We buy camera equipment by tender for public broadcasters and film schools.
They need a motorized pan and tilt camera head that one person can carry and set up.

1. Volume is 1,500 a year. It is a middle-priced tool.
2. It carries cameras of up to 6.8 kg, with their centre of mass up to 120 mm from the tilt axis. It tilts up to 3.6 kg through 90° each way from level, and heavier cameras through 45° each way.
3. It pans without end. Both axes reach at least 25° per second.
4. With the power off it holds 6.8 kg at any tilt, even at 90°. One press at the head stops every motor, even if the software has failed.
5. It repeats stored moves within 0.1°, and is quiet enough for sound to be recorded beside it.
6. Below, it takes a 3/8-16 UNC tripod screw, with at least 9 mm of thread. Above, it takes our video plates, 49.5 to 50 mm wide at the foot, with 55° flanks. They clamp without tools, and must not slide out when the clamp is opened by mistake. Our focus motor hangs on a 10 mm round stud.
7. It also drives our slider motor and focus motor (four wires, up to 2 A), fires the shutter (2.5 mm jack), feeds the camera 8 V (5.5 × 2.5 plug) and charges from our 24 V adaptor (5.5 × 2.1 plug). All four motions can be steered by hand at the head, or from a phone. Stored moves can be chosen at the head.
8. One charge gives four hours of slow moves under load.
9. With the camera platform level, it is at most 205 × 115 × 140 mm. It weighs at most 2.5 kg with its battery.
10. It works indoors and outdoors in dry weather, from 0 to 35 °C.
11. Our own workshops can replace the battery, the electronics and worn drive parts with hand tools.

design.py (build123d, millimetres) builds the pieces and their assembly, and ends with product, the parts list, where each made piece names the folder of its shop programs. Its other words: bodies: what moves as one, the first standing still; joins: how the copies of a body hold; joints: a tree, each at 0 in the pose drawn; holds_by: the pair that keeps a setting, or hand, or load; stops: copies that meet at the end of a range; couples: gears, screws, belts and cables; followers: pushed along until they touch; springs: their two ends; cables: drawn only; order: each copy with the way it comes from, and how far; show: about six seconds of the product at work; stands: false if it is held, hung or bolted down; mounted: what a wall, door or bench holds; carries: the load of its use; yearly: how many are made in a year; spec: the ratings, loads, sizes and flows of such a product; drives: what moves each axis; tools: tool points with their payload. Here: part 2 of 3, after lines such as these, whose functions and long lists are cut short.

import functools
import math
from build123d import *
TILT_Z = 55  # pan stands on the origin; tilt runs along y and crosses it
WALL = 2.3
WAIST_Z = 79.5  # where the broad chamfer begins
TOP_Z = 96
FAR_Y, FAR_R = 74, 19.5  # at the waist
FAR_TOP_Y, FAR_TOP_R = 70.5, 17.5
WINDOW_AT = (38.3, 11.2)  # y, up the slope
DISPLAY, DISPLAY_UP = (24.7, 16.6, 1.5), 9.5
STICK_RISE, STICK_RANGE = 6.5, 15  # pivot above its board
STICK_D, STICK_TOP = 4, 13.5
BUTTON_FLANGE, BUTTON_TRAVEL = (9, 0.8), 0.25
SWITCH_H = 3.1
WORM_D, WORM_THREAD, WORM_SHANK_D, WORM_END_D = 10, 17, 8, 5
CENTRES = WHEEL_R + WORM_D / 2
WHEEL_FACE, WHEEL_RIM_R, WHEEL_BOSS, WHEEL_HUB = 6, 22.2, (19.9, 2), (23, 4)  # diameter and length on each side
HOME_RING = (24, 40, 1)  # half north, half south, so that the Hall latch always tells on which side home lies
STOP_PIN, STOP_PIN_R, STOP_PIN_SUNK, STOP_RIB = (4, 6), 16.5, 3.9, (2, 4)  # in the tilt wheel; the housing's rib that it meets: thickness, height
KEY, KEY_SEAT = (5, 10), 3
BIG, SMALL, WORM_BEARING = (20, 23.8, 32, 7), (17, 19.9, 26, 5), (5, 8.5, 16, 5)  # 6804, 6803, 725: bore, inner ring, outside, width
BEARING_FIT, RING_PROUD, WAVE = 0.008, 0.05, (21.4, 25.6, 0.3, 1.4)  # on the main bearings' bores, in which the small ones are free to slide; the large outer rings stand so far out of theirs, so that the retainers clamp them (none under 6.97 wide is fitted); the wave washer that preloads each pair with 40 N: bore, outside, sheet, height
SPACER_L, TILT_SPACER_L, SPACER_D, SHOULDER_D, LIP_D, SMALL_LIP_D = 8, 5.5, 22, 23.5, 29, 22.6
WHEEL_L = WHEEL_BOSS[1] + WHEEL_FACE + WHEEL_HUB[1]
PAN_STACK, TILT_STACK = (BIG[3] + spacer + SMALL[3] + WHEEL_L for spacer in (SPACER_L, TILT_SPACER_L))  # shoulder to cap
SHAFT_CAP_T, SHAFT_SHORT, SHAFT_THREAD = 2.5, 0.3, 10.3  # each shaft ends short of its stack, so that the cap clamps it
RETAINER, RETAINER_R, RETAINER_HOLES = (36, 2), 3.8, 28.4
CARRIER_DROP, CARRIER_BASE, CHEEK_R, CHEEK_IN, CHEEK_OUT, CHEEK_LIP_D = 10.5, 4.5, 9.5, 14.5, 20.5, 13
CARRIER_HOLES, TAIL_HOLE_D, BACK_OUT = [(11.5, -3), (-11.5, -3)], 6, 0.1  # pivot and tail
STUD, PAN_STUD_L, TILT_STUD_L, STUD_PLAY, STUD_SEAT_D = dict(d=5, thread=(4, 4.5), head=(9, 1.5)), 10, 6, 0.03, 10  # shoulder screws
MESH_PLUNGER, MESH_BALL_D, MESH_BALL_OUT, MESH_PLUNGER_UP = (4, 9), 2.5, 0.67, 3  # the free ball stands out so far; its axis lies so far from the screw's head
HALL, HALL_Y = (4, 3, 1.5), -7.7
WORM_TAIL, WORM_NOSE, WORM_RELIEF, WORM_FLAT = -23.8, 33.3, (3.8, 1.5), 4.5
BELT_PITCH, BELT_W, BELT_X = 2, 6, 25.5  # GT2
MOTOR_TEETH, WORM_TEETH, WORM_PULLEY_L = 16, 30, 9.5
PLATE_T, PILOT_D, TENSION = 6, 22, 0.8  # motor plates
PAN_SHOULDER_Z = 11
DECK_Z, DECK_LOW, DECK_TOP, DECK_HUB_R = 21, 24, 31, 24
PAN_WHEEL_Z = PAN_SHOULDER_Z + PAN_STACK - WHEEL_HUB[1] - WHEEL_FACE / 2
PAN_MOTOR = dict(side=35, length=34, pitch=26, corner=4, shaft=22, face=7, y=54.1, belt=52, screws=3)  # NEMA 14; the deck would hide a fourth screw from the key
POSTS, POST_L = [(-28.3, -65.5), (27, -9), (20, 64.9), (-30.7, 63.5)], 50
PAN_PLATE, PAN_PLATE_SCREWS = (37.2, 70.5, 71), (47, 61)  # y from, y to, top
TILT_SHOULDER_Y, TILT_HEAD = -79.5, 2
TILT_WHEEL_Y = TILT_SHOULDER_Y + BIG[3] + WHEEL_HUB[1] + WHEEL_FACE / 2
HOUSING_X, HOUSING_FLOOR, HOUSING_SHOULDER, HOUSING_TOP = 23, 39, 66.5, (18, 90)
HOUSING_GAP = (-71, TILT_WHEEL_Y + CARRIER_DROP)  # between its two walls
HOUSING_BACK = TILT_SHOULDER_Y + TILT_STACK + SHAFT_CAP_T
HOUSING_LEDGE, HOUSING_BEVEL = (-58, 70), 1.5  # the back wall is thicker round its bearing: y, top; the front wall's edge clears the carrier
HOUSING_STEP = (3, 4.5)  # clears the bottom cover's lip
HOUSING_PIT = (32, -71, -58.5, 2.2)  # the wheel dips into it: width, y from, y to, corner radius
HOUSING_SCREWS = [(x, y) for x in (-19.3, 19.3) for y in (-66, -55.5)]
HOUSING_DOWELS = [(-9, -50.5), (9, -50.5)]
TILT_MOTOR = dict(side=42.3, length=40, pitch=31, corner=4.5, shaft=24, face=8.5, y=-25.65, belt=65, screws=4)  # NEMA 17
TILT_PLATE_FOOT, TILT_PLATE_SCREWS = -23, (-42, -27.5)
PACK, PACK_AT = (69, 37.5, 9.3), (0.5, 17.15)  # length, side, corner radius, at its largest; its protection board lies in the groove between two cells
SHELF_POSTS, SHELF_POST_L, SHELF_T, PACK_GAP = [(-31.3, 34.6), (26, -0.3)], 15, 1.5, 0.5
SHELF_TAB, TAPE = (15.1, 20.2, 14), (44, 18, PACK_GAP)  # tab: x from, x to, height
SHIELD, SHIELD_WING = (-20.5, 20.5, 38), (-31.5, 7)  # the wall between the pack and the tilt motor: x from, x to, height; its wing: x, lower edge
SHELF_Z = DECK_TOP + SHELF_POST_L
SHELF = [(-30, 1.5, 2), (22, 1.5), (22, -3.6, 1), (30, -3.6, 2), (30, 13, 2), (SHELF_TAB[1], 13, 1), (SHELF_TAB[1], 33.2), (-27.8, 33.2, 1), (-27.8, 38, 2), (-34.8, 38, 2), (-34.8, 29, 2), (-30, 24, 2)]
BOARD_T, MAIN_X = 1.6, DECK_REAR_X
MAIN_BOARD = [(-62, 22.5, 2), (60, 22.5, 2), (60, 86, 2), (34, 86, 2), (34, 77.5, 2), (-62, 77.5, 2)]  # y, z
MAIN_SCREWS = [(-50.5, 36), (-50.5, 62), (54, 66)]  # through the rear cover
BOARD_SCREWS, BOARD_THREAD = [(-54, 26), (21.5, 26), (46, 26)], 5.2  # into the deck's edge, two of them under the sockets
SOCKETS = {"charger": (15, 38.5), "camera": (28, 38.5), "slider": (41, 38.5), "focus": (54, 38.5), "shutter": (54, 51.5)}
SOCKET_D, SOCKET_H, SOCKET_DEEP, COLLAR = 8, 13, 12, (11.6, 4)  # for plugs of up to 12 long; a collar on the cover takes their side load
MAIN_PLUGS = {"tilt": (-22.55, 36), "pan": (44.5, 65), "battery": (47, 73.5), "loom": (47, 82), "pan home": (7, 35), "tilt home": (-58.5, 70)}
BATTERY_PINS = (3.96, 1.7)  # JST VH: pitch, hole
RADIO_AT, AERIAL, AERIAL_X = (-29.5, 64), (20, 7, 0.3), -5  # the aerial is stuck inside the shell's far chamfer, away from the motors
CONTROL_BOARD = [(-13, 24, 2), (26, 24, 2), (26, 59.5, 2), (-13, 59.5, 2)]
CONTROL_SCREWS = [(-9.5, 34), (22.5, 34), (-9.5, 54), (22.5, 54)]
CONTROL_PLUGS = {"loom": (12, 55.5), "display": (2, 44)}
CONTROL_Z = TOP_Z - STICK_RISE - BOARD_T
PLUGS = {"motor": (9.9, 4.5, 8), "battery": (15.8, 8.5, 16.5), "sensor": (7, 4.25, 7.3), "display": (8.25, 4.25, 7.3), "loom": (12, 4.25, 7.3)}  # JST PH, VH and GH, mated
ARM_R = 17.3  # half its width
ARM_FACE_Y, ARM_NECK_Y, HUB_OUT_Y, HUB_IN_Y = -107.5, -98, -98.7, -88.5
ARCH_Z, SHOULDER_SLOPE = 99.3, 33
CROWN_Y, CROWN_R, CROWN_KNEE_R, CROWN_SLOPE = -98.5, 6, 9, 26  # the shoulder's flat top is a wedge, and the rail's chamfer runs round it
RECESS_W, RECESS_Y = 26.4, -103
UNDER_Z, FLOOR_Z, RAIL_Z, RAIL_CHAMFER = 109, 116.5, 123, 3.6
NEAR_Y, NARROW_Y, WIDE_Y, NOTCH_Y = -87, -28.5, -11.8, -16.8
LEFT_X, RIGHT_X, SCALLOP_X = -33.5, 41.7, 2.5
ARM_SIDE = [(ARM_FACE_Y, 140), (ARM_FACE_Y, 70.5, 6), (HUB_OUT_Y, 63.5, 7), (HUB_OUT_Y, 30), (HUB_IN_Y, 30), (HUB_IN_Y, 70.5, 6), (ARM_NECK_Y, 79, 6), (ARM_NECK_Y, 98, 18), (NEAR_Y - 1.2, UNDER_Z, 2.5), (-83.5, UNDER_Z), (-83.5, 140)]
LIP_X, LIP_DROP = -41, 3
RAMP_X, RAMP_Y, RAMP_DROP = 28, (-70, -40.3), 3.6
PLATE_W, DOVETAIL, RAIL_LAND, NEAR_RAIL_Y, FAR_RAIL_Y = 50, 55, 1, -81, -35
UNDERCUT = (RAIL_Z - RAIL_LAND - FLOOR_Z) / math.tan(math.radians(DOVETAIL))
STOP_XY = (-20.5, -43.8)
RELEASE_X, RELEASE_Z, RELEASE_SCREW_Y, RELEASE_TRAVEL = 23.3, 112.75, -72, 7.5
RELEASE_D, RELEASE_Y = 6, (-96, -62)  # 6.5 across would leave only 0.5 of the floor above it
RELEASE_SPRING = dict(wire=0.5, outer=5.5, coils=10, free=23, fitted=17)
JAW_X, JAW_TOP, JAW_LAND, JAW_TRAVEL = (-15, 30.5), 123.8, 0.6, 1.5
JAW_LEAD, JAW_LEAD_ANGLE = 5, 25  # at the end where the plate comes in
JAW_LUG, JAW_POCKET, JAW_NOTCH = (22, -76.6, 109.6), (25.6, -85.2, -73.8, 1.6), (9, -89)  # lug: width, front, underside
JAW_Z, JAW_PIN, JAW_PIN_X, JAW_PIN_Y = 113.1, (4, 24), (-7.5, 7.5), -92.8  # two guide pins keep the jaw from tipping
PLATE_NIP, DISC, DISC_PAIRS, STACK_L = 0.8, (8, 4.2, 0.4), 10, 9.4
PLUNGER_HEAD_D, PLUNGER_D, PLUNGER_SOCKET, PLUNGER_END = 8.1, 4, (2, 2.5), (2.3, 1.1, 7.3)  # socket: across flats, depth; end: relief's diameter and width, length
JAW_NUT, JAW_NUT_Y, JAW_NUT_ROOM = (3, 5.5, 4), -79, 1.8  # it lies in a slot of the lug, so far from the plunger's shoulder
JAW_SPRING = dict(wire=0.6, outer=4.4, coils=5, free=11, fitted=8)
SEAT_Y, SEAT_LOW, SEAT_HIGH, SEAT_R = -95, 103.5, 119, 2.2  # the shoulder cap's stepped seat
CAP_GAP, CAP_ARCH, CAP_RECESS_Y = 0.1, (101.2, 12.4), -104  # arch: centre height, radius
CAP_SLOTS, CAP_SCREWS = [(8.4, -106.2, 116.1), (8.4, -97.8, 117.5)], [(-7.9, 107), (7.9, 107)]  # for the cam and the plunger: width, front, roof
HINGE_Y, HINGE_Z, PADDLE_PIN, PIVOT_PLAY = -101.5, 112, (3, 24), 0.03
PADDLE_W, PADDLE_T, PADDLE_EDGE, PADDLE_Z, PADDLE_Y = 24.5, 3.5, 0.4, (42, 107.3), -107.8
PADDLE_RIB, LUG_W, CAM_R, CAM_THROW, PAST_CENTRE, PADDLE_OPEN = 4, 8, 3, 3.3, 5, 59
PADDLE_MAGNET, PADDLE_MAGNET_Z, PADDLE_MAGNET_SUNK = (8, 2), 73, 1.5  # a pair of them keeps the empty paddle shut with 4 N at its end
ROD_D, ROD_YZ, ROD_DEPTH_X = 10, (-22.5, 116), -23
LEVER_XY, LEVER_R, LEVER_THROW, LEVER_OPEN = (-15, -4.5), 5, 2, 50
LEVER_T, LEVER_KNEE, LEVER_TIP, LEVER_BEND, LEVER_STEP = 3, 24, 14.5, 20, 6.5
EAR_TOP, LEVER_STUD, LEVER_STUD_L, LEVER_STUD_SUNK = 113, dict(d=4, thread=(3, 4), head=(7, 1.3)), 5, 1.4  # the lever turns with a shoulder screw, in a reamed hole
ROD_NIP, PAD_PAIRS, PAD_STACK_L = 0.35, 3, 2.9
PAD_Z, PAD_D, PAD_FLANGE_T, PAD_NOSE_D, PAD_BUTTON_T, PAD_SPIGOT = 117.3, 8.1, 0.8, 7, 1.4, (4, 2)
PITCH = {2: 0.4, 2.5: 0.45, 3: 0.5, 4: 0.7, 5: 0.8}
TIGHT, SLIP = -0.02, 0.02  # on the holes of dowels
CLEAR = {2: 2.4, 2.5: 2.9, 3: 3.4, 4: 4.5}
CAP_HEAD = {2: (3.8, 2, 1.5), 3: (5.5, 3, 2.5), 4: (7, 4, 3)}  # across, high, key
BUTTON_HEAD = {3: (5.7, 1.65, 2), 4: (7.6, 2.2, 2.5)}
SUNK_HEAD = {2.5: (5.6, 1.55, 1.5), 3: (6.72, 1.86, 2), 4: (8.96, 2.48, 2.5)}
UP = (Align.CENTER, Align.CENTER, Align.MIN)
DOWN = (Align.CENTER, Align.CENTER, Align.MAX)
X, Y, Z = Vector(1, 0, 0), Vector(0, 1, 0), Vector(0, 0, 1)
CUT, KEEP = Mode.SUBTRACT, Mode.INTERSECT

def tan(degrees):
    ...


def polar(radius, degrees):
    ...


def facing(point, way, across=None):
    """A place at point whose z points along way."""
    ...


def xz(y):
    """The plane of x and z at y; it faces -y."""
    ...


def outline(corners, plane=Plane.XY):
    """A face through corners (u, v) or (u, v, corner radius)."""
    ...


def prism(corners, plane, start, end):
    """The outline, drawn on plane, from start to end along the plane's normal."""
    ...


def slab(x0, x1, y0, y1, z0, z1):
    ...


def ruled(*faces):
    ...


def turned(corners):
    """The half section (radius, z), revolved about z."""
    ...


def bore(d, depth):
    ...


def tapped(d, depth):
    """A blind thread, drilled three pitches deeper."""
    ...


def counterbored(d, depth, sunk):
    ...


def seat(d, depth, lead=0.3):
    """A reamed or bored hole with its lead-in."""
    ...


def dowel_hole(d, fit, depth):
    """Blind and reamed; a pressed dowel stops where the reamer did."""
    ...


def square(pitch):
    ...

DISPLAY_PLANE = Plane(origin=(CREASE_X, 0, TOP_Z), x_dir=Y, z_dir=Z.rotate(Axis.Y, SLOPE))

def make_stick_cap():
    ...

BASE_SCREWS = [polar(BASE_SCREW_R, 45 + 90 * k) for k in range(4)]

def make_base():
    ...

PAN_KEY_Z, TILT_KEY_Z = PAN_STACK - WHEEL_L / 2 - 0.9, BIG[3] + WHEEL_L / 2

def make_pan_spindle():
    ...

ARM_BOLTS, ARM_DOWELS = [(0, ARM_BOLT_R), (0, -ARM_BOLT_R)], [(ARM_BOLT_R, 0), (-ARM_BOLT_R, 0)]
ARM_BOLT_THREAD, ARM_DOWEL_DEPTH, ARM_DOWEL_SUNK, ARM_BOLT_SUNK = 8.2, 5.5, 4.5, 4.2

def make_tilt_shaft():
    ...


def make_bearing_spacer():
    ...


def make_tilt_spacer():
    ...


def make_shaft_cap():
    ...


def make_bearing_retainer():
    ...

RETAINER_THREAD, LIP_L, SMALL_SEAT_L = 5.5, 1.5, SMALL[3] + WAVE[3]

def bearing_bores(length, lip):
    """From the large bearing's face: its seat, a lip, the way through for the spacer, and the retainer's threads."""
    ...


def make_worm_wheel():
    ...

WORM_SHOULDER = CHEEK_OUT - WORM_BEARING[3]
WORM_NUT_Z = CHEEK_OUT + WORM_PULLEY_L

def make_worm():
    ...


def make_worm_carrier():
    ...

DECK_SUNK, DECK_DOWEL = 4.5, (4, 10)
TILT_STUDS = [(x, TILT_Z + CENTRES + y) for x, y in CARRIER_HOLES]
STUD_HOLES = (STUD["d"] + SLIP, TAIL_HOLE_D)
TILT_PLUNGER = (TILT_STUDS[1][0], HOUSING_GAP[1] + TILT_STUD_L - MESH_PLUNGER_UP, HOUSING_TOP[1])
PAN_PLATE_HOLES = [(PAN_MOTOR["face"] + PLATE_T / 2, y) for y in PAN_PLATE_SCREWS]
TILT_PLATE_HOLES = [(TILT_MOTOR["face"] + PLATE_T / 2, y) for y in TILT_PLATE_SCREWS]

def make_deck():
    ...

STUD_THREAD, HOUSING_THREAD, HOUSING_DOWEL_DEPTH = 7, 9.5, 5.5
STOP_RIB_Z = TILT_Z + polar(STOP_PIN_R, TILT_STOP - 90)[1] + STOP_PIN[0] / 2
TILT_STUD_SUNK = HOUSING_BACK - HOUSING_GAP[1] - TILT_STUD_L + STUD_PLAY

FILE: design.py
def make_tilt_housing():
    half, (top_x, top_z), (pit_w, pit_from, pit_to, pit_r) = RETAINER[0] / 2, HOUSING_TOP, HOUSING_PIT
    (front, back), (ledge_y, ledge_z), front_top = HOUSING_GAP, HOUSING_LEDGE, TILT_Z + half
    mirrored = lambda right: right + [(-c[0], *c[1:]) for c in right[::-1]]
    with BuildPart() as housing:
        add(prism(mirrored([(HOUSING_X, DECK_TOP), (HOUSING_X, HOUSING_SHOULDER - 0.5, 1), (top_x, HOUSING_SHOULDER + 4.5, 6), (top_x, top_z, 3)]), Plane.XZ, -HOUSING_BACK, -ledge_y))
        add(slab(-HOUSING_X, HOUSING_X, ledge_y, back, ledge_z, top_z), mode=CUT)
        add(prism(mirrored([(HOUSING_X, DECK_TOP), (HOUSING_X, TILT_Z + 8, 3), (half, front_top, 3)]), Plane.XZ, -front, -TILT_SHOULDER_Y - RING_PROUD))
        add(prism([(front, front_top - HOUSING_BEVEL), (front, front_top), (front - HOUSING_BEVEL, front_top)], Plane.YZ, -HOUSING_X, HOUSING_X), mode=CUT)
        add(slab(-HOUSING_X, HOUSING_X, front, front + STOP_RIB[0], STOP_RIB_Z, STOP_RIB_Z + STOP_RIB[1]))
        add(slab(-HOUSING_X, HOUSING_X, front, ledge_y, DECK_TOP, HOUSING_FLOOR))
        add(prism([(-pit_w / 2, pit_from, pit_r), (pit_w / 2, pit_from, pit_r), (pit_w / 2, pit_to, pit_r), (-pit_w / 2, pit_to, pit_r)], Plane.XY, DECK_TOP, HOUSING_FLOOR), mode=CUT)
        add(slab(-HOUSING_X, HOUSING_X, TILT_SHOULDER_Y, TILT_SHOULDER_Y + HOUSING_STEP[0], DECK_TOP, DECK_TOP + HOUSING_STEP[1]), mode=CUT)
        with Locations(facing((0, TILT_SHOULDER_Y, TILT_Z), -Y, X)):
            bearing_bores(HOUSING_BACK - TILT_SHOULDER_Y, LIP_L + STOP_RIB[0])
        with Locations(facing((0, HOUSING_BACK, TILT_Z), Y)):
            seat(SMALL[2] + BEARING_FIT, SHAFT_CAP_T + SMALL_SEAT_L)
        for (x, z), d in zip(TILT_STUDS, STUD_HOLES):  # the worm carrier's pivot and tail
            with Locations(facing((x, HOUSING_BACK, z), Y)):
                bore(STUD_SEAT_D, TILT_STUD_SUNK)
            with Locations(facing((x, HOUSING_BACK - TILT_STUD_SUNK, z), Y)):
                seat(d, TILT_STUD_L)
        with Locations(TILT_PLUNGER):
            bore(MESH_PLUNGER[0], top_z - TILT_STUDS[1][1])
        with Locations([facing((x, y, DECK_TOP), -Z) for x, y in HOUSING_SCREWS]):
            tapped(4, HOUSING_THREAD)
        with Locations([facing((x, y, DECK_TOP), -Z) for x, y in HOUSING_DOWELS]):
            dowel_hole(DECK_DOWEL[0], SLIP, HOUSING_DOWEL_DEPTH)
        with Locations([facing((-HOUSING_X, y, z), -X) for y, z in MAIN_SCREWS[:2]]):
            tapped(3, STUD_THREAD)
    return housing.part


# ---------------------------------------------------------------- belt stages
PULLEY_R = [n * BELT_PITCH / (2 * math.pi) for n in (WORM_TEETH, MOTOR_TEETH)]


def belt_centres(teeth):
    """Distance between the pulleys for a belt of so many teeth."""
    free = (teeth * BELT_PITCH - math.pi * sum(PULLEY_R)) / 4
    return free + math.sqrt(free**2 - (PULLEY_R[0] - PULLEY_R[1]) ** 2 / 2)


PAN_WORM_YZ, TILT_WORM_YZ = (CENTRES, PAN_WHEEL_Z), (TILT_WHEEL_Y, TILT_Z + CENTRES)
for motor, (worm_y, worm_z), side in ((PAN_MOTOR, PAN_WORM_YZ, 1), (TILT_MOTOR, TILT_WORM_YZ, -1)):
    motor["centres"] = belt_centres(motor["belt"])
    motor["angle"] = side * math.degrees(math.acos((motor["y"] - worm_y) / motor["centres"]))
    motor["z"] = worm_z + polar(motor["centres"], motor["angle"])[1]
    motor["wrap"] = math.degrees(math.asin((PULLEY_R[0] - PULLEY_R[1]) / motor["centres"]))
PLATE_THREAD, MOTOR_HOLE_D = 7, 4


def motor_holes(motor):
    return [(motor["y"] + u, motor["z"] + v) for u, v in square(motor["pitch"])[:motor["screws"]]]


def motor_plate(corners, motor, foot, screws):
    """A flat plate in y and z that stands on the deck; the motor slides along y in wide holes to tighten its belt."""
    with BuildPart() as plate:
        with BuildSketch():
            add(outline(corners))
            with Locations((motor["y"], motor["z"])):
                SlotOverall(PILOT_D + 0.2 + TENSION, PILOT_D + 0.2, mode=CUT)
            with Locations(motor_holes(motor)):
                Circle(MOTOR_HOLE_D / 2, mode=CUT)
        extrude(amount=PLATE_T)
        with Locations([facing((y, foot, PLATE_T / 2), -Y) for y in screws]):
            tapped(3, PLATE_THREAD)
    return plate.part


def make_pan_motor_plate():
    near, far, top = PAN_PLATE
    with BuildPart() as plate:
        add(motor_plate([(near, DECK_LOW, 1), (far, DECK_LOW, 1), (far, 59.5, 2), (60, top, 3), (48, top, 3), (near, 59.5, 2)], PAN_MOTOR, DECK_LOW, PAN_PLATE_SCREWS))
        with Locations((*MAIN_SCREWS[2], PLATE_T)):
            bore(3, PLATE_T)
    return plate.part


def make_tilt_motor_plate():
    half, y, z = TILT_MOTOR["side"] / 2 - 0.6, TILT_MOTOR["y"], TILT_MOTOR["z"]
    corners = [(y - half, DECK_TOP, 1), (TILT_PLATE_FOOT, DECK_TOP, 1), (TILT_PLATE_FOOT, z - half, 4), (y + half, z - half, 3), (y + half, z + half, 3), (y - half, z + half, 3)]
    return motor_plate(corners, TILT_MOTOR, DECK_TOP, TILT_PLATE_SCREWS)


SHELF_SIDES = (PACK_AT[1] - PACK[1] / 2 - PACK_GAP, PACK_AT[1] + PACK[1] / 2 + PACK_GAP)
SHIELD_FACE = [(SHIELD[0], 2 * SHELF_T), (SHIELD[1], 2 * SHELF_T), (*SHIELD[1:], 3), (SHIELD_WING[0], SHIELD[2], 3), (*SHIELD_WING, 2), (SHIELD[0], SHIELD_WING[1], 1)]


def make_battery_cradle():
    (near, far), t = SHELF_SIDES, SHELF_T
    with BuildPart() as cradle:  # a shelf with a tab on one side of the pack, and on the other a wall that leads the tilt motor's heat down to the deck
        add(prism(SHELF, Plane.XY, 0, t))
        channel = [(near - t, SHELF_TAB[2]), (near - t, 0, 2 * t), (far + t, 0, 2 * t), (far + t, SHELF_TAB[2]), (far, SHELF_TAB[2]), (far, t, t), (near, t, t), (near, SHELF_TAB[2])]
        add(prism(channel, Plane.YZ, *SHELF_TAB[:2]))
        add(prism(channel, Plane.YZ, *SHIELD[:2]) & slab(*SHIELD[:2], near - t, PACK_AT[1], 0, 2 * t))
        add(prism(SHIELD_FACE, Plane.XZ, -near, t - near))
        with Locations([(x, y, t) for x, y in SHELF_POSTS]):
            bore(CLEAR[3], t)
    return cradle.part


def board(corners, screws, hole):
    with BuildPart() as bare:
        add(prism(corners, Plane.XY, 0, BOARD_T))
        with Locations([(u, v, BOARD_T) for u, v in screws]):
            bore(hole, BOARD_T)
    return bare.part


def make_main_board():
    """Seen from the rear: its x is the head's -y, its y the head's z"""
    (plug_y, plug_z), (pitch, hole) = MAIN_PLUGS["battery"], BATTERY_PINS
    with BuildPart() as bare:
        add(board([(-y, z, r) for y, z, r in MAIN_BOARD], [(-y, z) for y, z in MAIN_SCREWS + BOARD_SCREWS], 3.2))
        with Locations((-plug_y, plug_z, BOARD_T)), GridLocations(pitch, 0, 4, 1):
            bore(hole, BOARD_T)
    return bare.part


def make_control_board():
    return board(CONTROL_BOARD, CONTROL_SCREWS, 2.4)


# ---------------------------------------------------------------- arm and clamp
RAILS = [(LEFT_X, NEAR_Y, 4), (RIGHT_X, NEAR_Y, 8), (RIGHT_X, NARROW_Y, 6), (SCALLOP_X, NARROW_Y, 8), (SCALLOP_X, 10), (LEFT_X, 10)]
BACK_EDGE = [(10, 20), (10, NOTCH_Y), (-4.5, NOTCH_Y, 2.2), (-7.5, WIDE_Y, 0), (-20, WIDE_Y, 3), (-24.5, NOTCH_Y + 0.5, 4), (-30, NOTCH_Y + 0.5, 3), (-37, NOTCH_Y - 6.5), (-37, 20)]
LIP = [(-32, -80.5), (-32, -35.5), (-36.5, -39.5, 12), (LIP_X - 1.6, -58, 30), (-36.5, -76.5, 12)]
CAM_Y = HINGE_Y + polar(CAM_THROW, PAST_CENTRE)[0] + CAM_R  # the plunger's head bears here
JAW_SPRING_Y = JAW_NUT_Y + JAW_NUT[2]
JAW_SPRING_END, JAW_PIN_END = JAW_SPRING_Y + JAW_SPRING["fitted"], JAW_PIN_Y + JAW_PIN[1] + 0.8
PAD_Y = LEVER_XY[1] - polar(LEVER_THROW, PAST_CENTRE)[0] - LEVER_R
PAD_SEAT_Y = PAD_Y - PAD_BUTTON_T - PAD_STACK_L - PAD_FLANGE_T
RELEASE_END = RELEASE_Y[1] + RELEASE_SPRING["fitted"]
BLADE_Y = WIDE_Y - LEVER_XY[1]


def ear():
    """The lug that carries the rod lever; its horn stops the open lever."""
    x, y = LEVER_XY
    stop = Vector(LEVER_STEP, BLADE_Y + LEVER_T).rotate(Axis.Z, LEVER_OPEN)
    return [(x - 5.5, WIDE_Y - 2), (x + 5.5, WIDE_Y - 2), (x + 5.5, y + stop.Y - 2.2, 0), (x + stop.X, y + stop.Y), (x + stop.X + 1, y + stop.Y + 1, 0.5), (x + 5.5, y + 5.5, 1.5), (x - 5.5, y + 5.5, 5)]


def channel():
    near, far, land = NEAR_RAIL_Y, FAR_RAIL_Y, RAIL_Z - RAIL_LAND
    return prism([(near, 130), (near, land), (near - UNDERCUT, FLOOR_Z), (far + UNDERCUT, FLOOR_Z), (far, land), (far, 130)], Plane.YZ, -50, 50)


def crown(drop):
    """The plan of the shoulder's chamfer, drop under its flat top."""
    out, rail = drop / tan(CROWN_SLOPE), NEAR_Y + RAIL_CHAMFER - drop
    nose = CROWN_Y - out * math.sqrt(2)
    half = [(rail - nose, rail, CROWN_KNEE_R), (70, rail), (70, -70)]
    return outline([(0, nose, CROWN_R + out), *half, *[(-c[0], *c[1:]) for c in half[::-1]]], Plane.XY.offset(RAIL_Z - drop))


@functools.cache
def arm_skin():
    """Arm, shoulder and platform as one body, before the cap is parted from it."""
    with BuildPart() as platform:
        add(prism(RAILS, Plane.XY, UNDER_Z, RAIL_Z))
        chamfer(platform.faces().sort_by(Axis.Z)[-1].edges(), RAIL_CHAMFER)
        add(prism(BACK_EDGE, Plane.XY, UNDER_Z, RAIL_Z), mode=CUT)
        add(prism(ear(), Plane.XY, UNDER_Z, EAR_TOP))
        add(prism(LIP, Plane.XY, UNDER_Z, FLOOR_Z))
        add(prism([(LEFT_X, FLOOR_Z), (LIP_X - 1, FLOOR_Z), (LIP_X - 1, FLOOR_Z - LIP_DROP)], Plane.XZ, 30, 85), mode=CUT)
        add(prism([(RAMP_X, FLOOR_Z), (RIGHT_X, FLOOR_Z - RAMP_DROP), (RIGHT_X, FLOOR_Z)], Plane.XZ, -RAMP_Y[1], -RAMP_Y[0]), mode=CUT)
    with BuildPart() as arm:
        with BuildSketch(xz(ARM_FACE_Y)):
            with Locations((0, (ARCH_Z + TILT_Z) / 2)):
                SlotCenterToCenter(ARCH_Z - TILT_Z, 2 * ARM_R, rotation=90)
        extrude(amount=-25)
        with BuildSketch(xz(ARM_FACE_Y)):
            with Locations((0, ARCH_Z - 10)):
                SlotCenterToCenter(20, 2 * ARM_R, rotation=90)
        extrude(amount=29, dir=(0, *polar(1, SHOULDER_SLOPE)))
        add(prism(ARM_SIDE, Plane.YZ, -20, 20), mode=KEEP)
        add(ruled(crown(0), crown(15)) + slab(-20, 20, -110, -80, 0, RAIL_Z - 15), mode=KEEP)
        add(platform.part)
        add(channel(), mode=CUT)
    return arm.part


def cap_room(gap):
    """The stepped room that the shoulder cap takes, narrower by gap on each side."""
    half = RECESS_W / 2 - gap
    front = prism([(-half, SEAT_LOW + gap, SEAT_R), (half, SEAT_LOW + gap, SEAT_R), (half, 130), (-half, 130)], Plane.XZ, -SEAT_Y, -CAP_RECESS_Y)
    legs = slab(-half, half, ARM_FACE_Y - 1, CAP_RECESS_Y, SEAT_LOW + gap, 130)
    return front + legs + slab(-half, half, SEAT_Y, NEAR_RAIL_Y + 1, SEAT_HIGH, 130)


JAW_BORES = [(PLUNGER_HEAD_D + 0.1, JAW_NOTCH[1] + 1), (JAW_SPRING["outer"] + 0.1, JAW_SPRING_END)]  # diameter, end


def make_arm():
    (wide, back, front, corner), (notch, deep) = JAW_POCKET, JAW_NOTCH
    pocket = [(notch / 2, deep, corner), (notch / 2, back, 0), (wide / 2, back, corner), (wide / 2, front, corner)]
    outside = lambda x, z, y: facing((x, y, z), -Y)
    with BuildPart() as arm:
        add(arm_skin())
        add(slab(-RECESS_W / 2, RECESS_W / 2, ARM_FACE_Y - 1, RECESS_Y, TILT_Z, 130), mode=CUT)
        add(cap_room(0), mode=CUT)
        with Locations([outside(x, TILT_Z + z, RECESS_Y) for x, z in ARM_BOLTS]):
            counterbored(4, HUB_IN_Y - RECESS_Y, HUB_OUT_Y + ARM_BOLT_SUNK - RECESS_Y)
        with Locations([facing((x, HUB_IN_Y, TILT_Z + z), Y) for x, z in ARM_DOWELS]):
            seat(4 + TIGHT, ARM_DOWEL_SUNK)
        with Locations(outside(0, PADDLE_MAGNET_Z, RECESS_Y)):
            bore(PADDLE_MAGNET[0] + 0.1, PADDLE_MAGNET_SUNK)
        with Locations([outside(x, z, SEAT_Y) for x, z in CAP_SCREWS]):
            bore(2, 9)
        with Locations(outside(0, JAW_Z, SEAT_Y)):  # the jaw's plunger and spring
            for d, end in JAW_BORES:
                bore(d, end - SEAT_Y)
        with Locations([outside(x, JAW_Z, SEAT_Y) for x in JAW_PIN_X]):  # its guide pins
            bore(JAW_PIN[0] + 0.1, JAW_PIN_END - SEAT_Y)
        add(prism(pocket + [(-x, y, r) for x, y, r in pocket[::-1]], Plane.XY, UNDER_Z - 2, SEAT_HIGH), mode=CUT)
        with Locations(outside(RELEASE_X, RELEASE_Z, NEAR_Y)):
            bore(RELEASE_D + 0.1, RELEASE_END - NEAR_Y)
        with BuildSketch(Plane.XY.offset(FLOOR_Z)):
            with Locations((RELEASE_X, RELEASE_SCREW_Y + RELEASE_TRAVEL / 2)):
                SlotOverall(RELEASE_TRAVEL + 3, CLEAR[3], rotation=90)
        extrude(amount=RELEASE_Z - FLOOR_Z, mode=CUT)
        with Locations((*STOP_XY, FLOOR_Z)):
            bore(3, FLOOR_Z - UNDER_Z)
        with Locations(facing((12, *ROD_YZ), X)):  # socket for the focus rod's stud
            bore(ROD_D, 12 - ROD_DEPTH_X)
        with Locations(facing((LEVER_XY[0], WIDE_Y, PAD_Z), Y)):  # rod pad and its disc springs
            bore(PAD_D + 0.1, WIDE_Y - PAD_SEAT_Y)
            bore(PAD_NOSE_D + 0.1, WIDE_Y - ROD_YZ[0])
        with Locations(facing((*LEVER_XY, UNDER_Z), -Z)):  # the lever's pivot
            bore(LEVER_STUD["head"][0] + 0.5, LEVER_STUD_SUNK)
            bore(LEVER_STUD["d"] + PIVOT_PLAY, EAR_TOP - UNDER_Z)
    return arm.part


CAP_SCREW_SUNK, CAP_HALF = 2.1, RECESS_W / 2 - CAP_GAP


def make_shoulder_cap():
    with BuildPart() as cap:
        add(arm_skin())
        add(cap_room(CAP_GAP), mode=KEEP)
        with Locations(facing((0, CAP_RECESS_Y, CAP_ARCH[0]), Y)):
            bore(2 * CAP_ARCH[1], 5)
        for wide, front, roof in CAP_SLOTS:
            add(prism([(-wide / 2, front, 1.6), (wide / 2, front, 1.6), (wide / 2, SEAT_Y + 1), (-wide / 2, SEAT_Y + 1)], Plane.XY, SEAT_LOW, roof), mode=CUT)
        with Locations([facing((x, CAP_RECESS_Y, z), -Y) for x, z in CAP_SCREWS]):
            counterbored(2, SEAT_Y - CAP_RECESS_Y, CAP_SCREW_SUNK)
        with Locations(facing((CAP_HALF, HINGE_Y, HINGE_Z), X)):  # blind, so that the pin stops flush
            seat(PADDLE_PIN[0] + TIGHT, PADDLE_PIN[1])
    return cap.part


# the paddle is drawn about its hinge
PADDLE_FACE = PADDLE_Y - HINGE_Y
PADDLE_BACK = PADDLE_FACE + PADDLE_T
LUG_R = -PADDLE_BACK
PADDLE_ENDS = [z - HINGE_Z for z in PADDLE_Z]
RIB_Z = TILT_Z - HINGE_Z
RIB_Y = HUB_OUT_Y - HINGE_Y
CAM_CENTRE = polar(CAM_THROW, PAST_CENTRE)


def make_paddle():
    low, top = PADDLE_ENDS
    with BuildPart() as paddle:
        with BuildSketch(xz(PADDLE_BACK)):
            with Locations((0, (low + top) / 2)):
                SlotOverall(top - low, PADDLE_W, rotation=90)
        extrude(amount=PADDLE_T)
        chamfer(paddle.faces().sort_by(Axis.Y)[0].edges(), PADDLE_EDGE)
        with BuildSketch(Plane.YZ):  # hinge lug and cam
            Circle(LUG_R)
            with Locations(CAM_CENTRE):
                Circle(CAM_R)
            add(outline([(PADDLE_BACK, 0), (PADDLE_BACK, top - 3.2), (PADDLE_BACK + 4, top - 3.2, 3), (CAM_CENTRE[0] + 2.3, CAM_CENTRE[1] - 1.9), (CAM_CENTRE[0], CAM_CENTRE[1] + CAM_R), (0, LUG_R)]))
        extrude(amount=LUG_W / 2, both=True)
        add(slab(-LUG_W / 2, LUG_W / 2, PADDLE_BACK, RIB_Y, RIB_Z - PADDLE_RIB / 2, RIB_Z + PADDLE_RIB / 2))  # stops it on the hub, just past centre
        with Locations(facing((LUG_W / 2, 0, 0), X)):
            bore(PADDLE_PIN[0] + PIVOT_PLAY, LUG_W)
        with Locations(facing((0, PADDLE_BACK, PADDLE_MAGNET_Z - HINGE_Z), Y)):
            bore(PADDLE_MAGNET[0] + 0.1, PADDLE_MAGNET_SUNK)
    return paddle.part


JAW_FOOT = FAR_RAIL_Y + UNDERCUT - PLATE_W + PLATE_NIP
JAW_BACK = NEAR_RAIL_Y + JAW_TRAVEL
JAW_HEEL = JAW_BACK - UNDERCUT
JAW_NOSE = JAW_FOOT + (JAW_TOP - JAW_LAND - FLOOR_Z) / tan(DOVETAIL)


JAW_LEAD_AT = Pos(JAW_X[1] - JAW_LEAD, JAW_FOOT, 0) * Rot(0, 0, -JAW_LEAD_ANGLE)
JAW_SLOT_W = JAW_NUT[1] + 0.1


def make_jaw():
    wide, front, under = JAW_LUG
    flank = [(JAW_FOOT, FLOOR_Z), (JAW_NOSE, JAW_TOP - JAW_LAND), (JAW_NOSE, JAW_TOP)]
    with BuildPart() as jaw:  # its flank matches that of a 50 mm video plate
        add(prism([(JAW_HEEL, FLOOR_Z), *flank, (JAW_BACK, JAW_TOP), (JAW_BACK, RAIL_Z - RAIL_LAND)], Plane.YZ, *JAW_X))
        add(prism([*[(y - JAW_FOOT, z) for y, z in flank], (10, JAW_TOP), (10, FLOOR_Z)], Plane.YZ, -JAW_LEAD, 2 * JAW_LEAD).moved(JAW_LEAD_AT), mode=CUT)
        add(slab(-wide / 2, wide / 2, JAW_HEEL, front, under, FLOOR_Z))
        add(slab(-JAW_SLOT_W / 2, JAW_SLOT_W / 2, JAW_NUT_Y, front, under, FLOOR_Z), mode=CUT)  # keeps the nut from turning
        with Locations(facing((0, front, JAW_Z), Y)):
            bore(PLUNGER_D + 0.1, front - JAW_HEEL)
        with Locations([facing((x, front, JAW_Z), Y) for x in JAW_PIN_X]):
            bore(JAW_PIN[0] + SLIP, front - JAW_HEEL)
    return jaw.part


PLUNGER_HEAD_T, PLUNGER_SHOULDER = JAW_HEEL - STACK_L - CAM_Y, JAW_NUT_Y - JAW_NUT_ROOM - CAM_Y
PLUNGER_L = PLUNGER_SHOULDER + PLUNGER_END[2]
PLUNGER = [(PLUNGER_HEAD_D / 2, 0), (PLUNGER_HEAD_D / 2, PLUNGER_HEAD_T), (PLUNGER_D / 2, PLUNGER_HEAD_T), (PLUNGER_D / 2, PLUNGER_SHOULDER),
           (JAW_NUT[0] / 2, PLUNGER_SHOULDER), (JAW_NUT[0] / 2, PLUNGER_L - 0.3), (JAW_NUT[0] / 2 - 0.3, PLUNGER_L)]


def make_jaw_plunger():
    (neck, wide, _), (flats, deep) = PLUNGER_END, PLUNGER_SOCKET
    with BuildPart() as plunger:
        add(turned([(0, 0), *PLUNGER, (0, PLUNGER_L)]))
        add(ring(neck, PLUNGER_D, wide).moved(Pos(0, 0, PLUNGER_SHOULDER)), mode=CUT)
        Cylinder(flats / 2, deep + 1, align=UP, mode=CUT)
        with BuildSketch():
            RegularPolygon(flats / 2 + 0.02, 6, major_radius=False)
        extrude(amount=deep, mode=CUT)
    return plunger.part


RELEASE_L = RELEASE_Y[1] - RELEASE_Y[0]
RELEASE_BUTTON = [(RELEASE_D / 2 - 0.3, 0), (RELEASE_D / 2, 0.3), (RELEASE_D / 2, RELEASE_L - 0.6), (RELEASE_D / 2 - 0.6, RELEASE_L)]
RELEASE_HOLE = RELEASE_Y[1] - RELEASE_SCREW_Y


def make_release_button():
    with BuildPart() as button:
        add(turned([(0, 0), *RELEASE_BUTTON, (0, RELEASE_L)]))
        with Locations(facing((0, RELEASE_D / 2, RELEASE_HOLE), Y)):  # for the moving stop screw
            bore(3, RELEASE_D)
    return button.part


LEVER_CAM = polar(LEVER_THROW, -90 - PAST_CENTRE)
LEVER_HEEL, LEVER_H, LEVER_THREAD = EAR_TOP + 0.05 - UNDER_Z, RAIL_Z - UNDER_Z, 4.8
LEVER_SEAT = LEVER_STUD_SUNK + LEVER_STUD_L  # the screw's shoulder reaches so far into it


def make_rod_lever():
    knee = Vector(LEVER_KNEE, BLADE_Y + LEVER_T / 2)
    way = X.rotate(Axis.Z, LEVER_BEND)
    tip, side, mitre = knee + way * LEVER_TIP, Z.cross(way) * (LEVER_T / 2), LEVER_T / 2 * tan(LEVER_BEND / 2)
    blade = [(2.5, BLADE_Y + 0.8), (LEVER_STEP - 1, BLADE_Y), (knee.X + mitre, BLADE_Y, 11), tuple(tip - side)[:2], tuple(tip + side)[:2], (knee.X - mitre, BLADE_Y + LEVER_T, 8), (5.5, BLADE_Y + LEVER_T, 3), (2.5, 0)]
    with BuildPart() as lever:  # about its pivot
        with BuildSketch():
            with Locations(LEVER_CAM):
                Circle(LEVER_R)
            add(outline(blade))
        extrude(amount=LEVER_H)
        add(slab(-10, LEVER_STEP, -10, 10, 0, LEVER_HEEL), mode=CUT)
        add(prism([(-10, 0), (tip.X + 0.5, 0, LEVER_H / 2 - 0.2), (tip.X + 0.5, LEVER_H, LEVER_H / 2 - 0.2), (-10, LEVER_H)], Plane.XZ, -10, 10), mode=KEEP)
        with Locations(facing((0, 0, LEVER_HEEL), -Z)):
            seat(LEVER_STUD["d"] + SLIP, LEVER_SEAT - LEVER_HEEL, lead=0.2)
        with Locations(facing((0, 0, LEVER_SEAT), -Z)):
            tapped(3, LEVER_THREAD)
    return lever.part


PAD_L = PAD_FLANGE_T + PAD_SEAT_Y - (ROD_YZ[0] + ROD_D / 2 - ROD_NIP)
ROD_PAD = [(PAD_D / 2, 0), (PAD_D / 2, PAD_FLANGE_T), (PAD_NOSE_D / 2, PAD_FLANGE_T), (PAD_NOSE_D / 2, PAD_L - 0.4), (PAD_NOSE_D / 2 - 0.4, PAD_L)]
PAD_BUTTON_L = PAD_BUTTON_T + PAD_SPIGOT[1]
PAD_BUTTON = [(PAD_D / 2, 0), (PAD_D / 2, PAD_BUTTON_T), (PAD_SPIGOT[0] / 2, PAD_BUTTON_T), (PAD_SPIGOT[0] / 2, PAD_BUTTON_L - 0.3), (PAD_SPIGOT[0] / 2 - 0.3, PAD_BUTTON_L)]


def make_rod_pad():
    with BuildPart() as pad:  # its flange keeps it in when no rod is there
        add(turned([(0, 0), *ROD_PAD, (0, PAD_L)]))
    return pad.part


def make_pad_button():
    with BuildPart() as button:  # the cam bears on it, and its spigot guides the discs
        add(turned([(0, 0), *PAD_BUTTON, (0, PAD_BUTTON_L)]))
    return button.part


def ring(inner, outer, length):
    with BuildPart() as tube:
        Cylinder(outer / 2, length, align=UP)
        Cylinder(inner / 2, length, align=UP, mode=CUT)
    return tube.part


def spring(sizes):
    return ring(sizes["outer"] - 2 * sizes["wire"], sizes["outer"], sizes["fitted"])


def make_release_spring():
    return spring(RELEASE_SPRING)


def make_jaw_spring():
    return spring(JAW_SPRING)


# ---------------------------------------------------------------- bought parts
@functools.cache
def screw(kind, d, length):
    """ISO 4762 cap, ISO 7380 button or ISO 10642 countersunk screw."""
    across, high, key = {"cap": CAP_HEAD, "button": BUTTON_HEAD, "sunk": SUNK_HEAD}[kind][d]
    r, shank = across / 2, [(0, -length), (0.39 * d, -length), (d / 2, 0.11 * d - length)]
    head = {"cap": [(d / 2, 0), (r, 0), (r, 0.9 * high), (0.9 * r, high), (0, high)],
            "button": [(d / 2, 0), (r, 0), (r, 0.15 * high), (0.85 * r, 0.6 * high), (0.5 * r, high), (0, high)],
            "sunk": [(d / 2, -high), (r, 0), (0, 0)]}[kind]
    with BuildPart() as part:
        add(turned(shank + head))
        with BuildSketch(Plane.XY.offset(head[-1][1])):
            RegularPolygon(key / 2, 6, major_radius=False)
        extrude(amount=-0.55 * high, mode=CUT)
    return part.part


def shoulder_screw(sizes, length):
    """With a low head; the shoulder's end lies on z = 0, the thread below it."""
    r, (d, long), (across, high) = sizes["d"] / 2, sizes["thread"], sizes["head"]
    neck, top = d / 2 - 0.65 * PITCH[d], length + high
    with BuildPart() as part:
        add(turned([(0, -long), (neck, -long), (d / 2, 0.65 * PITCH[d] - long), (d / 2, -PITCH[d]), (neck, -PITCH[d]), (neck, 0), (r, 0), (r, length), (across / 2, length), (across / 2, top - 0.3), (across / 2 - 0.3, top), (0, top)]))
        with BuildSketch(Plane.XY.offset(top)):
            RegularPolygon(r / 2, 6, major_radius=False)
        extrude(amount=-2, mode=CUT)
    return part.part


def make_mesh_plunger():
    """The body of a ball plunger, with its nose on z = 0."""
    d, length = MESH_PLUNGER
    with BuildPart() as body:
        add(dowel(d, length).moved(Pos(0, 0, -length)))
        bore(MESH_BALL_D - 0.15, 0.15)  # rolled in, keeps the ball
        with Locations((0, 0, -0.15)):
            bore(MESH_BALL_D + 0.1, 0.6 * length)
        add(slab(-d, d, -0.3, 0.3, -length, 0.8 - length), mode=CUT)
    return body.part


def make_mesh_ball():
    with BuildPart() as ball:
        Sphere(MESH_BALL_D / 2)
    return ball.part


def make_wave_washer():
    """Three waves, at their working height."""
    inner, outer, sheet, high = WAVE
    wave = lambda r: Edge.make_spline([(*polar(r, a), (high - sheet) / 2 * (1 + polar(1, 3 * a)[0])) for a in range(0, 360, 10)], periodic=True)
    with BuildPart() as washer:
        extrude(Face.make_surface_from_curves(wave(inner / 2), wave(outer / 2)), amount=sheet, dir=Z)
    return washer.part


def make_tapping_screw():
    with BuildPart() as part:
        add(turned([(0, -6.5), (0.2, -6.5), (1.1, -4.75), (1.1, 0), (2.1, 0), (2.1, 1.05), (1.4, 1.8), (0, 1.8)]))
        with Locations((0, 0, 1.8), Location((0, 0, 1.8), (0, 0, 90))):
            Box(2, 0.5, 1, align=DOWN, mode=CUT)
    return part.part


def dowel(d, length):
    lead = d / 10
    return turned([(0, 0), (d / 2 - lead, 0), (d / 2, lead), (d / 2, length - lead), (d / 2 - lead, length), (0, length)])


def magnet(d, high):
    with BuildPart() as disc:
        Cylinder(d / 2, high, align=UP)
        chamfer(disc.edges().filter_by(GeomType.CIRCLE), 0.15)
    return disc.part


def standoff(length):
    """M3 hexagon standoff on z = 0 with its stud below."""
    with BuildPart() as part:
        with BuildSketch():
            RegularPolygon(2.75, 6, major_radius=False)
        extrude(amount=length)
        Cylinder(1.5, 6, align=DOWN)
        with Locations((0, 0, length)):
            bore(3, 7)
    return part.part


def make_insert():
    with BuildPart() as insert:
        Cylinder(2, 6, align=DOWN)
        bore(3, 6)
    return insert.part


def rings(sizes):
    """A ball bearing's inner and outer ring."""
    bore_d, inner, outer, wide = sizes
    return ring(bore_d, inner, wide), turned([(inner / 2 + 0.25, 0), (outer / 2 - 0.3, 0), (outer / 2, 0.3), (outer / 2, wide - 0.3), (outer / 2 - 0.3, wide), (inner / 2 + 0.25, wide)])


def hexagon_nut(d, flats, high):
    r, corner, bevel = flats / 2, 0.59 * flats, 0.06 * flats
    with BuildPart() as nut:
        with BuildSketch():
            RegularPolygon(r, 6, major_radius=False)
        extrude(amount=high)
        add(turned([(d / 2, 0), (r - 0.01, 0), (corner, bevel), (corner, high - bevel), (r - 0.01, high), (d / 2, high)]), mode=KEEP)
    return nut.part


def make_lock_nut():
    d, flats, high = JAW_NUT
    with BuildPart() as nut:
        add(hexagon_nut(d, flats, 0.6 * high))
        add(turned([(d / 2, 0.6 * high), (0.47 * flats, 0.6 * high), (0.47 * flats, 0.9 * high), (0.4 * flats, high), (d / 2, high)]))
    return nut.part


def disc_springs(pairs, length):
    """The nested pairs as they lie squeezed, drawn as one body"""
    inner, outer, pitch = DISC[1] / 2, DISC[0] / 2, length / pairs
    gap = pitch - 2 * DISC[2]
    notch = lambda k, mouth, tip: [(mouth, k * pitch - gap), (tip, k * pitch), (mouth, k * pitch + gap)]
    outside = [corner for k in range(1, pairs, 2) for corner in notch(k, outer, inner + 0.3)]
    inside = [corner for k in range(2, pairs, 2) for corner in notch(k, inner, outer - 0.3)]
    return turned([(inner, 0), (outer, 0), *outside, (outer, length), (inner, length), *inside[::-1]])


def make_key():
    with BuildPart() as key:
        with BuildSketch():
            SlotOverall(KEY[1], KEY[0])
        extrude(amount=KEY[0])
    return key.part


def stepper(motor):
    """The case, with its face on z = 0."""
    with BuildPart() as case:
        Box(motor["side"], motor["side"], motor["length"], align=DOWN)
        chamfer(case.edges().filter_by(Axis.Z), motor["corner"])
        Cylinder(PILOT_D / 2, 2, align=UP)
        with Locations((0, 0, 2)):
            bore(5.2, 22)
        with Locations(square(motor["pitch"])):
            bore(3, 4.5)
    return case.part


def rotor(motor):
    """The 5 mm shaft, with its flat toward +x."""
    with BuildPart() as shaft:
        add(dowel(5, motor["shaft"] + 19.8).moved(Pos(0, 0, -19.8)))
        add(slab(2, 3, -3, 3, 4, motor["shaft"]), mode=CUT)
    return shaft.part

def pulley_teeth(teeth, flange_d, z):
    """The toothed rim of a GT2 pulley between its flanges, from z on; a groove lies on +x."""
    with BuildPart() as rim:
        with BuildSketch(Plane.XY.offset(z + 1)):
            Circle(tips := teeth * BELT_PITCH / (2 * math.pi) - 0.254)
            with PolarLocations(tips, teeth):
                Polygon((0.3, 0.75), (-0.75, 0.45), (-0.75, -0.45), (0.3, -0.75), align=None, mode=CUT)
        extrude(amount=BELT_W + 1)
        with Locations((0, 0, z), (0, 0, z + BELT_W + 2)):
            Cylinder(flange_d / 2, 1, align=UP)
    return rim.part


def make_motor_pulley():
    with BuildPart() as pulley:
        Cylinder(6.5, 6, align=UP)
        add(pulley_teeth(MOTOR_TEETH, 13, 6))
        Cylinder(2.5, 15, align=UP, mode=CUT)
        with Locations(facing((6.5, 0, 3), X), facing((0, 6.5, 3), Y)):
            bore(3, 6)
    return pulley.part


def set_screw(length):
    with BuildPart() as part:
        add(turned([(0, -length), (1.15, -length), (1.5, 0.35 - length), (1.5, 0), (0, 0)]))
        with BuildSketch():
            RegularPolygon(0.75, 6, major_radius=False)
        extrude(amount=-2, mode=CUT)
    return part.part


def make_worm_pulley():
    with BuildPart() as pulley:
        Cylinder(WORM_SHANK_D / 2, 0.5, align=UP)
        add(pulley_teeth(WORM_TEETH, 21, 0.5))
        Cylinder(WORM_END_D / 2, WORM_PULLEY_L, align=UP, mode=CUT)
        add(slab(-1.6, 1.6, WORM_FLAT - WORM_END_D / 2, 3, 0.7, WORM_PULLEY_L))
    return pulley.part


def belt_point(motor, s, h):
    """The point s along the belt, clockwise from the top of the worm's pulley, and h outside its pitch line."""
    (r1, r2), a, c = PULLEY_R, math.radians(motor["wrap"]), motor["centres"]
    run, small = c * math.cos(a), r2 * (math.pi - 2 * a)
    s %= motor["belt"] * BELT_PITCH
    if s < run:
        return (r1 + h) * math.sin(a) + s * math.cos(a), (r1 + h) * math.cos(a) - s * math.sin(a)
    if s < run + small:
        t = math.pi / 2 - a - (s - run) / r2
        return c + (r2 + h) * math.cos(t), (r2 + h) * math.sin(t)
    if (s := s - run - small) < run:
        return c + (r2 + h) * math.sin(a) - s * math.cos(a), -(r2 + h) * math.cos(a) - s * math.sin(a)
    t = a - math.pi / 2 - (s - run) / r1
    return (r1 + h) * math.cos(t), (r1 + h) * math.sin(t)


def belt_phase(motor, turn):
    """How far along the belt its first tooth lies, when the worm's pulley has a groove at turn degrees from +y toward +z."""
    return math.radians(90 - motor["wrap"] + motor["angle"] - turn) * PULLEY_R[0] % BELT_PITCH


def belt(motor, turn):
    (r1, r2), first = [r + 0.376 for r in PULLEY_R], belt_phase(motor, turn)
    tooth = [(-0.65, 0.24), (-0.42, 0.72), (-0.2, 0.95), (0.2, 0.95), (0.42, 0.72), (0.65, 0.24)]
    top1, top2 = polar(r1, 90 - motor["wrap"]), Vector(motor["centres"], 0) + polar(r2, 90 - motor["wrap"])
    with BuildPart() as loop:
        with BuildSketch():
            with BuildLine():
                Line(top1, top2)
                ThreePointArc(top2, (motor["centres"] + r2, 0), (top2.X, -top2.Y))
                Line((top2.X, -top2.Y), (top1[0], -top1[1]))
                ThreePointArc((top1[0], -top1[1]), (-r1, 0), top1)
            make_face()
            Polygon([belt_point(motor, first + k * BELT_PITCH + u, -h) for k in range(motor["belt"]) for u, h in tooth][::-1], align=None, mode=CUT)
        extrude(amount=BELT_W / 2, both=True)
    return loop.part


def rotor_turn(motor, turn):
    """The angle of the motor's shaft, from +y toward +z, at which its pulley meshes with the belt and its set screw faces upward."""
    past = (belt_phase(motor, turn) - polar(motor["centres"], motor["wrap"])[0]) % BELT_PITCH
    return motor["angle"] + 90 - motor["wrap"] - math.degrees(past / PULLEY_R[1])


def make_battery():
    with BuildPart() as pack:
        with BuildSketch(Plane.YZ):
            RectangleRounded(PACK[1], PACK[1], PACK[2])
        extrude(amount=PACK[0] / 2, both=True)
        fillet(pack.faces().filter_by(Axis.X).edges(), 2)
    return pack.part


def block(size):
    with BuildPart() as part:
        Box(*size, align=UP)
    return part.part


def plug(kind):
    """A board header with its keyed plug in it."""
    length, wide, high = PLUGS[kind]
    with BuildPart() as part:
        Box(length, wide, high - 2, align=UP)
        Box(length - 1, wide - 1, high, align=UP)
        add(slab(-1, 1, 0, wide / 2, 0, high))
    return part.part


def socket(hole, pins=(), pin_d=None):
    with BuildPart() as part:
        Cylinder(SOCKET_D / 2, SOCKET_H, align=UP)
        with Locations((0, 0, SOCKET_H)):
            bore(hole, SOCKET_DEEP)
        if pins:
            with Locations([(x, y, SOCKET_H - SOCKET_DEEP) for x, y in pins]):
                Cylinder(pin_d / 2, SOCKET_DEEP - 1.5, align=UP)
    return part.part


def make_joystick():
    with BuildPart() as unit:  # about its pivot: gimbal box and two potentiometers
        add(slab(-6, 6, -6, 6, -STICK_RISE, 2))
        add(slab(6, 8.5, -4, 4, -STICK_RISE, 1.5))
        add(slab(-4, 4, 6, 8.5, -STICK_RISE, 1.5))
        Sphere(4.05, mode=CUT)
    return unit.part


def make_stick():
    with BuildPart() as stick:
        Sphere(4)
        Cylinder(STICK_D / 2, STICK_TOP, align=UP)
    return stick.part


def make_switch():
    with BuildPart() as body:
        Box(6, 6, SWITCH_H - 0.7, align=UP)
        with Locations((0, 0, SWITCH_H - 0.7)):
            bore(3.1, 1.2 + BUTTON_TRAVEL)
    return body.part


# ---------------------------------------------------------------- places
PAN_DRIVE = Pos(0, 0, PAN_WHEEL_Z)
TILT_DRIVE = facing((0, TILT_WHEEL_Y, TILT_Z), -Y, X)
DRIVES = [PAN_DRIVE, TILT_DRIVE]
CARRIERS = [drive * Pos(0, CENTRES, 0) for drive in DRIVES]
WORMS = [carrier * Rot(0, 90, 0) for carrier in CARRIERS]
PAN_SHAFT, TILT_SHAFT = Pos(0, 0, PAN_SHOULDER_Z), facing((0, TILT_SHOULDER_Y, TILT_Z), Y, X)
SHAFTS = [PAN_SHAFT, TILT_SHAFT]
SMALL_SEATS = [PAN_SHAFT * Pos(0, 0, BIG[3] + SPACER_L), TILT_SHAFT * Pos(0, 0, TILT_STACK - SMALL[3])]
SHAFT_CAPS = [PAN_SHAFT * Pos(0, 0, PAN_STACK), TILT_SHAFT * Pos(0, 0, TILT_STACK)]
STUDS = [[carrier * facing((x, y, -CARRIER_DROP), -Z) for x, y in CARRIER_HOLES] for carrier in CARRIERS]
MESH_PLUNGERS = [carrier * facing((CARRIER_HOLES[1][0], CARRIER_HOLES[1][1] + STUD["d"] / 2 + BACK_OUT, MESH_PLUNGER_UP - length - CARRIER_DROP), -Y, X) for carrier, length in zip(CARRIERS, (PAN_STUD_L, TILT_STUD_L))]
RETAINERS = [shaft * Rot(180, 0, 0) for shaft in SHAFTS]
MOTORS = [(PAN_MOTOR, PAN_WORM_YZ, -90), (TILT_MOTOR, TILT_WORM_YZ, 0)]  # with its worm, and the angle of that pulley's first groove
MOTOR_FACES = [facing((m["face"], m["y"], m["z"]), X, Y) for m, _, _ in MOTORS]
ROTORS = [face * Rot(0, 0, rotor_turn(m, turn)) for face, (m, _, turn) in zip(MOTOR_FACES, MOTORS)]
MOTOR_PULLEYS = [at * Pos(0, 0, BELT_X - 10.5 - m["face"]) for at, (m, _, _) in zip(ROTORS, MOTORS)]
SET_SCREWS = [facing((6, 0, 3), X), facing((0, 6.5, 3), Y)]  # on the flat, and beside it
BELTS = [facing((BELT_X, *worm), X, Y) * Rot(0, 0, m["angle"]) for m, worm, _ in MOTORS]
PACK_Z = SHELF_Z + SHELF_T + TAPE[2] + PACK[1] / 2
BUTTON_Z = CONTROL_Z + BOARD_T + SWITCH_H
BUTTON_LIFT = round(TOP_Z - WALL - BUTTON_Z - BUTTON_FLANGE[1], 2)  # free under the roof, so that no tolerance holds the switch down
DISPLAY_AT = DISPLAY_PLANE.location * Pos(WINDOW_AT[0], DISPLAY_UP, -WALL - DISPLAY[2])
FAR_CHAMFER = Vector(AERIAL_X, FAR_Y - WALL, WAIST_Z - WALL / 4), Vector(AERIAL_X, FAR_TOP_Y - 0.8 * WALL, TOP_Z - WALL)  # inside the shell
AERIAL_AT = facing((FAR_CHAMFER[0] + FAR_CHAMFER[1]) / 2, X.cross(FAR_CHAMFER[1] - FAR_CHAMFER[0]), X)
HINGE = Pos(0, HINGE_Y, HINGE_Z)
LEVER = Pos(*LEVER_XY, UNDER_Z)


def from_below(points, z):
    return [facing((x, y, z), -Z) for x, y in points]


def on_main(name):
    return facing((MAIN_X, *MAIN_PLUGS[name]), X, Z if name == "tilt home" else Y)


def on_rear(name):
    return facing((MAIN_X - BOARD_T, *SOCKETS[name]), -X, -Y)


def on_control(name):
    return facing((*CONTROL_PLUGS[name], CONTROL_Z), -Z, X)


if __name__ == "__main__":
    wheel, worm, carrier, shaft_cap, retainer, stick_cap = make_worm_wheel(), make_worm(), make_worm_carrier(), make_shaft_cap(), make_bearing_retainer(), make_stick_cap()
    big, small, worm_bearing = rings(BIG), rings(SMALL), rings(WORM_BEARING)
    worm_seats = [at * Pos(0, 0, z) for at in WORMS for z in (-CHEEK_OUT, WORM_SHOULDER)]
    assembly = Compound(children=[
        make_base(),  # Base-1
        *[at * screw("sunk", 4, 8) for at in from_below(BASE_SCREWS, 0)],  # Base screw
        PAN_SHAFT * make_pan_spindle(),  # Pan spindle-1
        TILT_SHAFT * make_tilt_shaft(),  # Tilt shaft-1
        *[at * big[0] for at in SHAFTS],  # Large bearing inner
        *[at * big[1] for at in SHAFTS],  # Large bearing outer
        *[at * small[0] for at in SMALL_SEATS],  # Small bearing inner
        *[at * small[1] for at in SMALL_SEATS],  # Small bearing outer
        *[at * Pos(0, 0, -WAVE[3]) * make_wave_washer() for at in SMALL_SEATS],  # Wave washer
        PAN_SHAFT * Pos(0, 0, BIG[3]) * make_bearing_spacer(),  # Bearing spacer-1
        TILT_SHAFT * Pos(0, 0, BIG[3] + WHEEL_L) * make_tilt_spacer(),  # Tilt spacer-1
        *[at * retainer for at in RETAINERS],  # Bearing retainer
        *[at * Pos(x, y, RETAINER[1]) * screw("sunk", 2.5, 6) for at in RETAINERS for x, y in square(RETAINER_HOLES)],  # Retainer screw
        *[at * facing((SMALL[0] / 2 - KEY_SEAT, 0, z), X, Z) * make_key() for at, z in zip(SHAFTS, (PAN_KEY_Z, TILT_KEY_Z))],  # Key
        *[at * wheel for at in DRIVES],  # Worm wheel
        *[at * Pos(0, 0, -WHEEL_FACE / 2 - HOME_RING[2]) * ring(*HOME_RING) for at in DRIVES],  # Home magnet
        TILT_DRIVE * Pos(0, -STOP_PIN_R, WHEEL_FACE / 2 - STOP_PIN_SUNK) * dowel(*STOP_PIN),  # Stop pin-1
        *[at * shaft_cap for at in SHAFT_CAPS],  # Shaft cap
        *[at * Pos(0, 0, SHAFT_CAP_T) * screw("sunk", 4, 12) for at in SHAFT_CAPS],  # Shaft screw
        make_deck(),  # Deck-1
        make_tilt_housing(),  # Tilt housing-1
        *[Pos(x, y, DECK_TOP - DECK_DOWEL[1] / 2) * dowel(*DECK_DOWEL) for x, y in HOUSING_DOWELS],  # Housing dowel
        *[at * screw("cap", 4, 12) for at in from_below(HOUSING_SCREWS, DECK_Z + DECK_SUNK)],  # Housing screw
        *[at * carrier for at in CARRIERS],  # Worm carrier
        *[at * worm for at in WORMS],  # Worm
        *[at * worm_bearing[0] for at in worm_seats],  # Worm bearing inner
        *[at * worm_bearing[1] for at in worm_seats],  # Worm bearing outer
        *[at * Pos(0, 0, z) * hexagon_nut(WORM_END_D, 8, 2.5) for at in WORMS for z in (-CHEEK_OUT - 2.5, WORM_NUT_Z)],  # Worm nut
        *[at * Pos(0, 0, CHEEK_OUT) * make_worm_pulley() for at in WORMS],  # Worm pulley
        *[at * Pos(0, HALL_Y, CARRIER_BASE - CARRIER_DROP) * block(HALL) for at in CARRIERS],  # Home sensor
        *[at * shoulder_screw(STUD, PAN_STUD_L) for at in STUDS[0]],  # Pan carrier screw
        *[at * shoulder_screw(STUD, TILT_STUD_L) for at in STUDS[1]],  # Tilt carrier screw
        *[at * make_mesh_plunger() for at in MESH_PLUNGERS],  # Mesh plunger
        *[at * Pos(0, 0, BACK_OUT - MESH_BALL_D / 2) * make_mesh_ball() for at in MESH_PLUNGERS],  # Mesh ball
        facing((PAN_MOTOR["face"], 0, 0), X, Y) * make_pan_motor_plate(),  # Pan motor plate-1
        facing((TILT_MOTOR["face"], 0, 0), X, Y) * make_tilt_motor_plate(),  # Tilt motor plate-1
        *[at * screw("sunk", 3, 8) for at in from_below(PAN_PLATE_HOLES, DECK_Z)],  # Pan plate screw
        *[at * screw("sunk", 3, 16) for at in from_below(TILT_PLATE_HOLES + POSTS, DECK_Z)],  # Deck screw
        MOTOR_FACES[0] * stepper(PAN_MOTOR),  # Pan motor-1
        ROTORS[0] * rotor(PAN_MOTOR),  # Pan rotor-1
        MOTOR_FACES[1] * stepper(TILT_MOTOR),  # Tilt motor-1
        ROTORS[1] * rotor(TILT_MOTOR),  # Tilt rotor-1
        *[at * Pos(x, y, PLATE_T) * screw("button", 3, 10) for at, (m, _, _) in zip(MOTOR_FACES, MOTORS) for x, y in square(m["pitch"])[:m["screws"]]],  # Motor screw
        *[at * make_motor_pulley() for at in MOTOR_PULLEYS],  # Motor pulley
        *[at * place * set_screw(4) for at in MOTOR_PULLEYS for place in SET_SCREWS],  # Pulley set screw
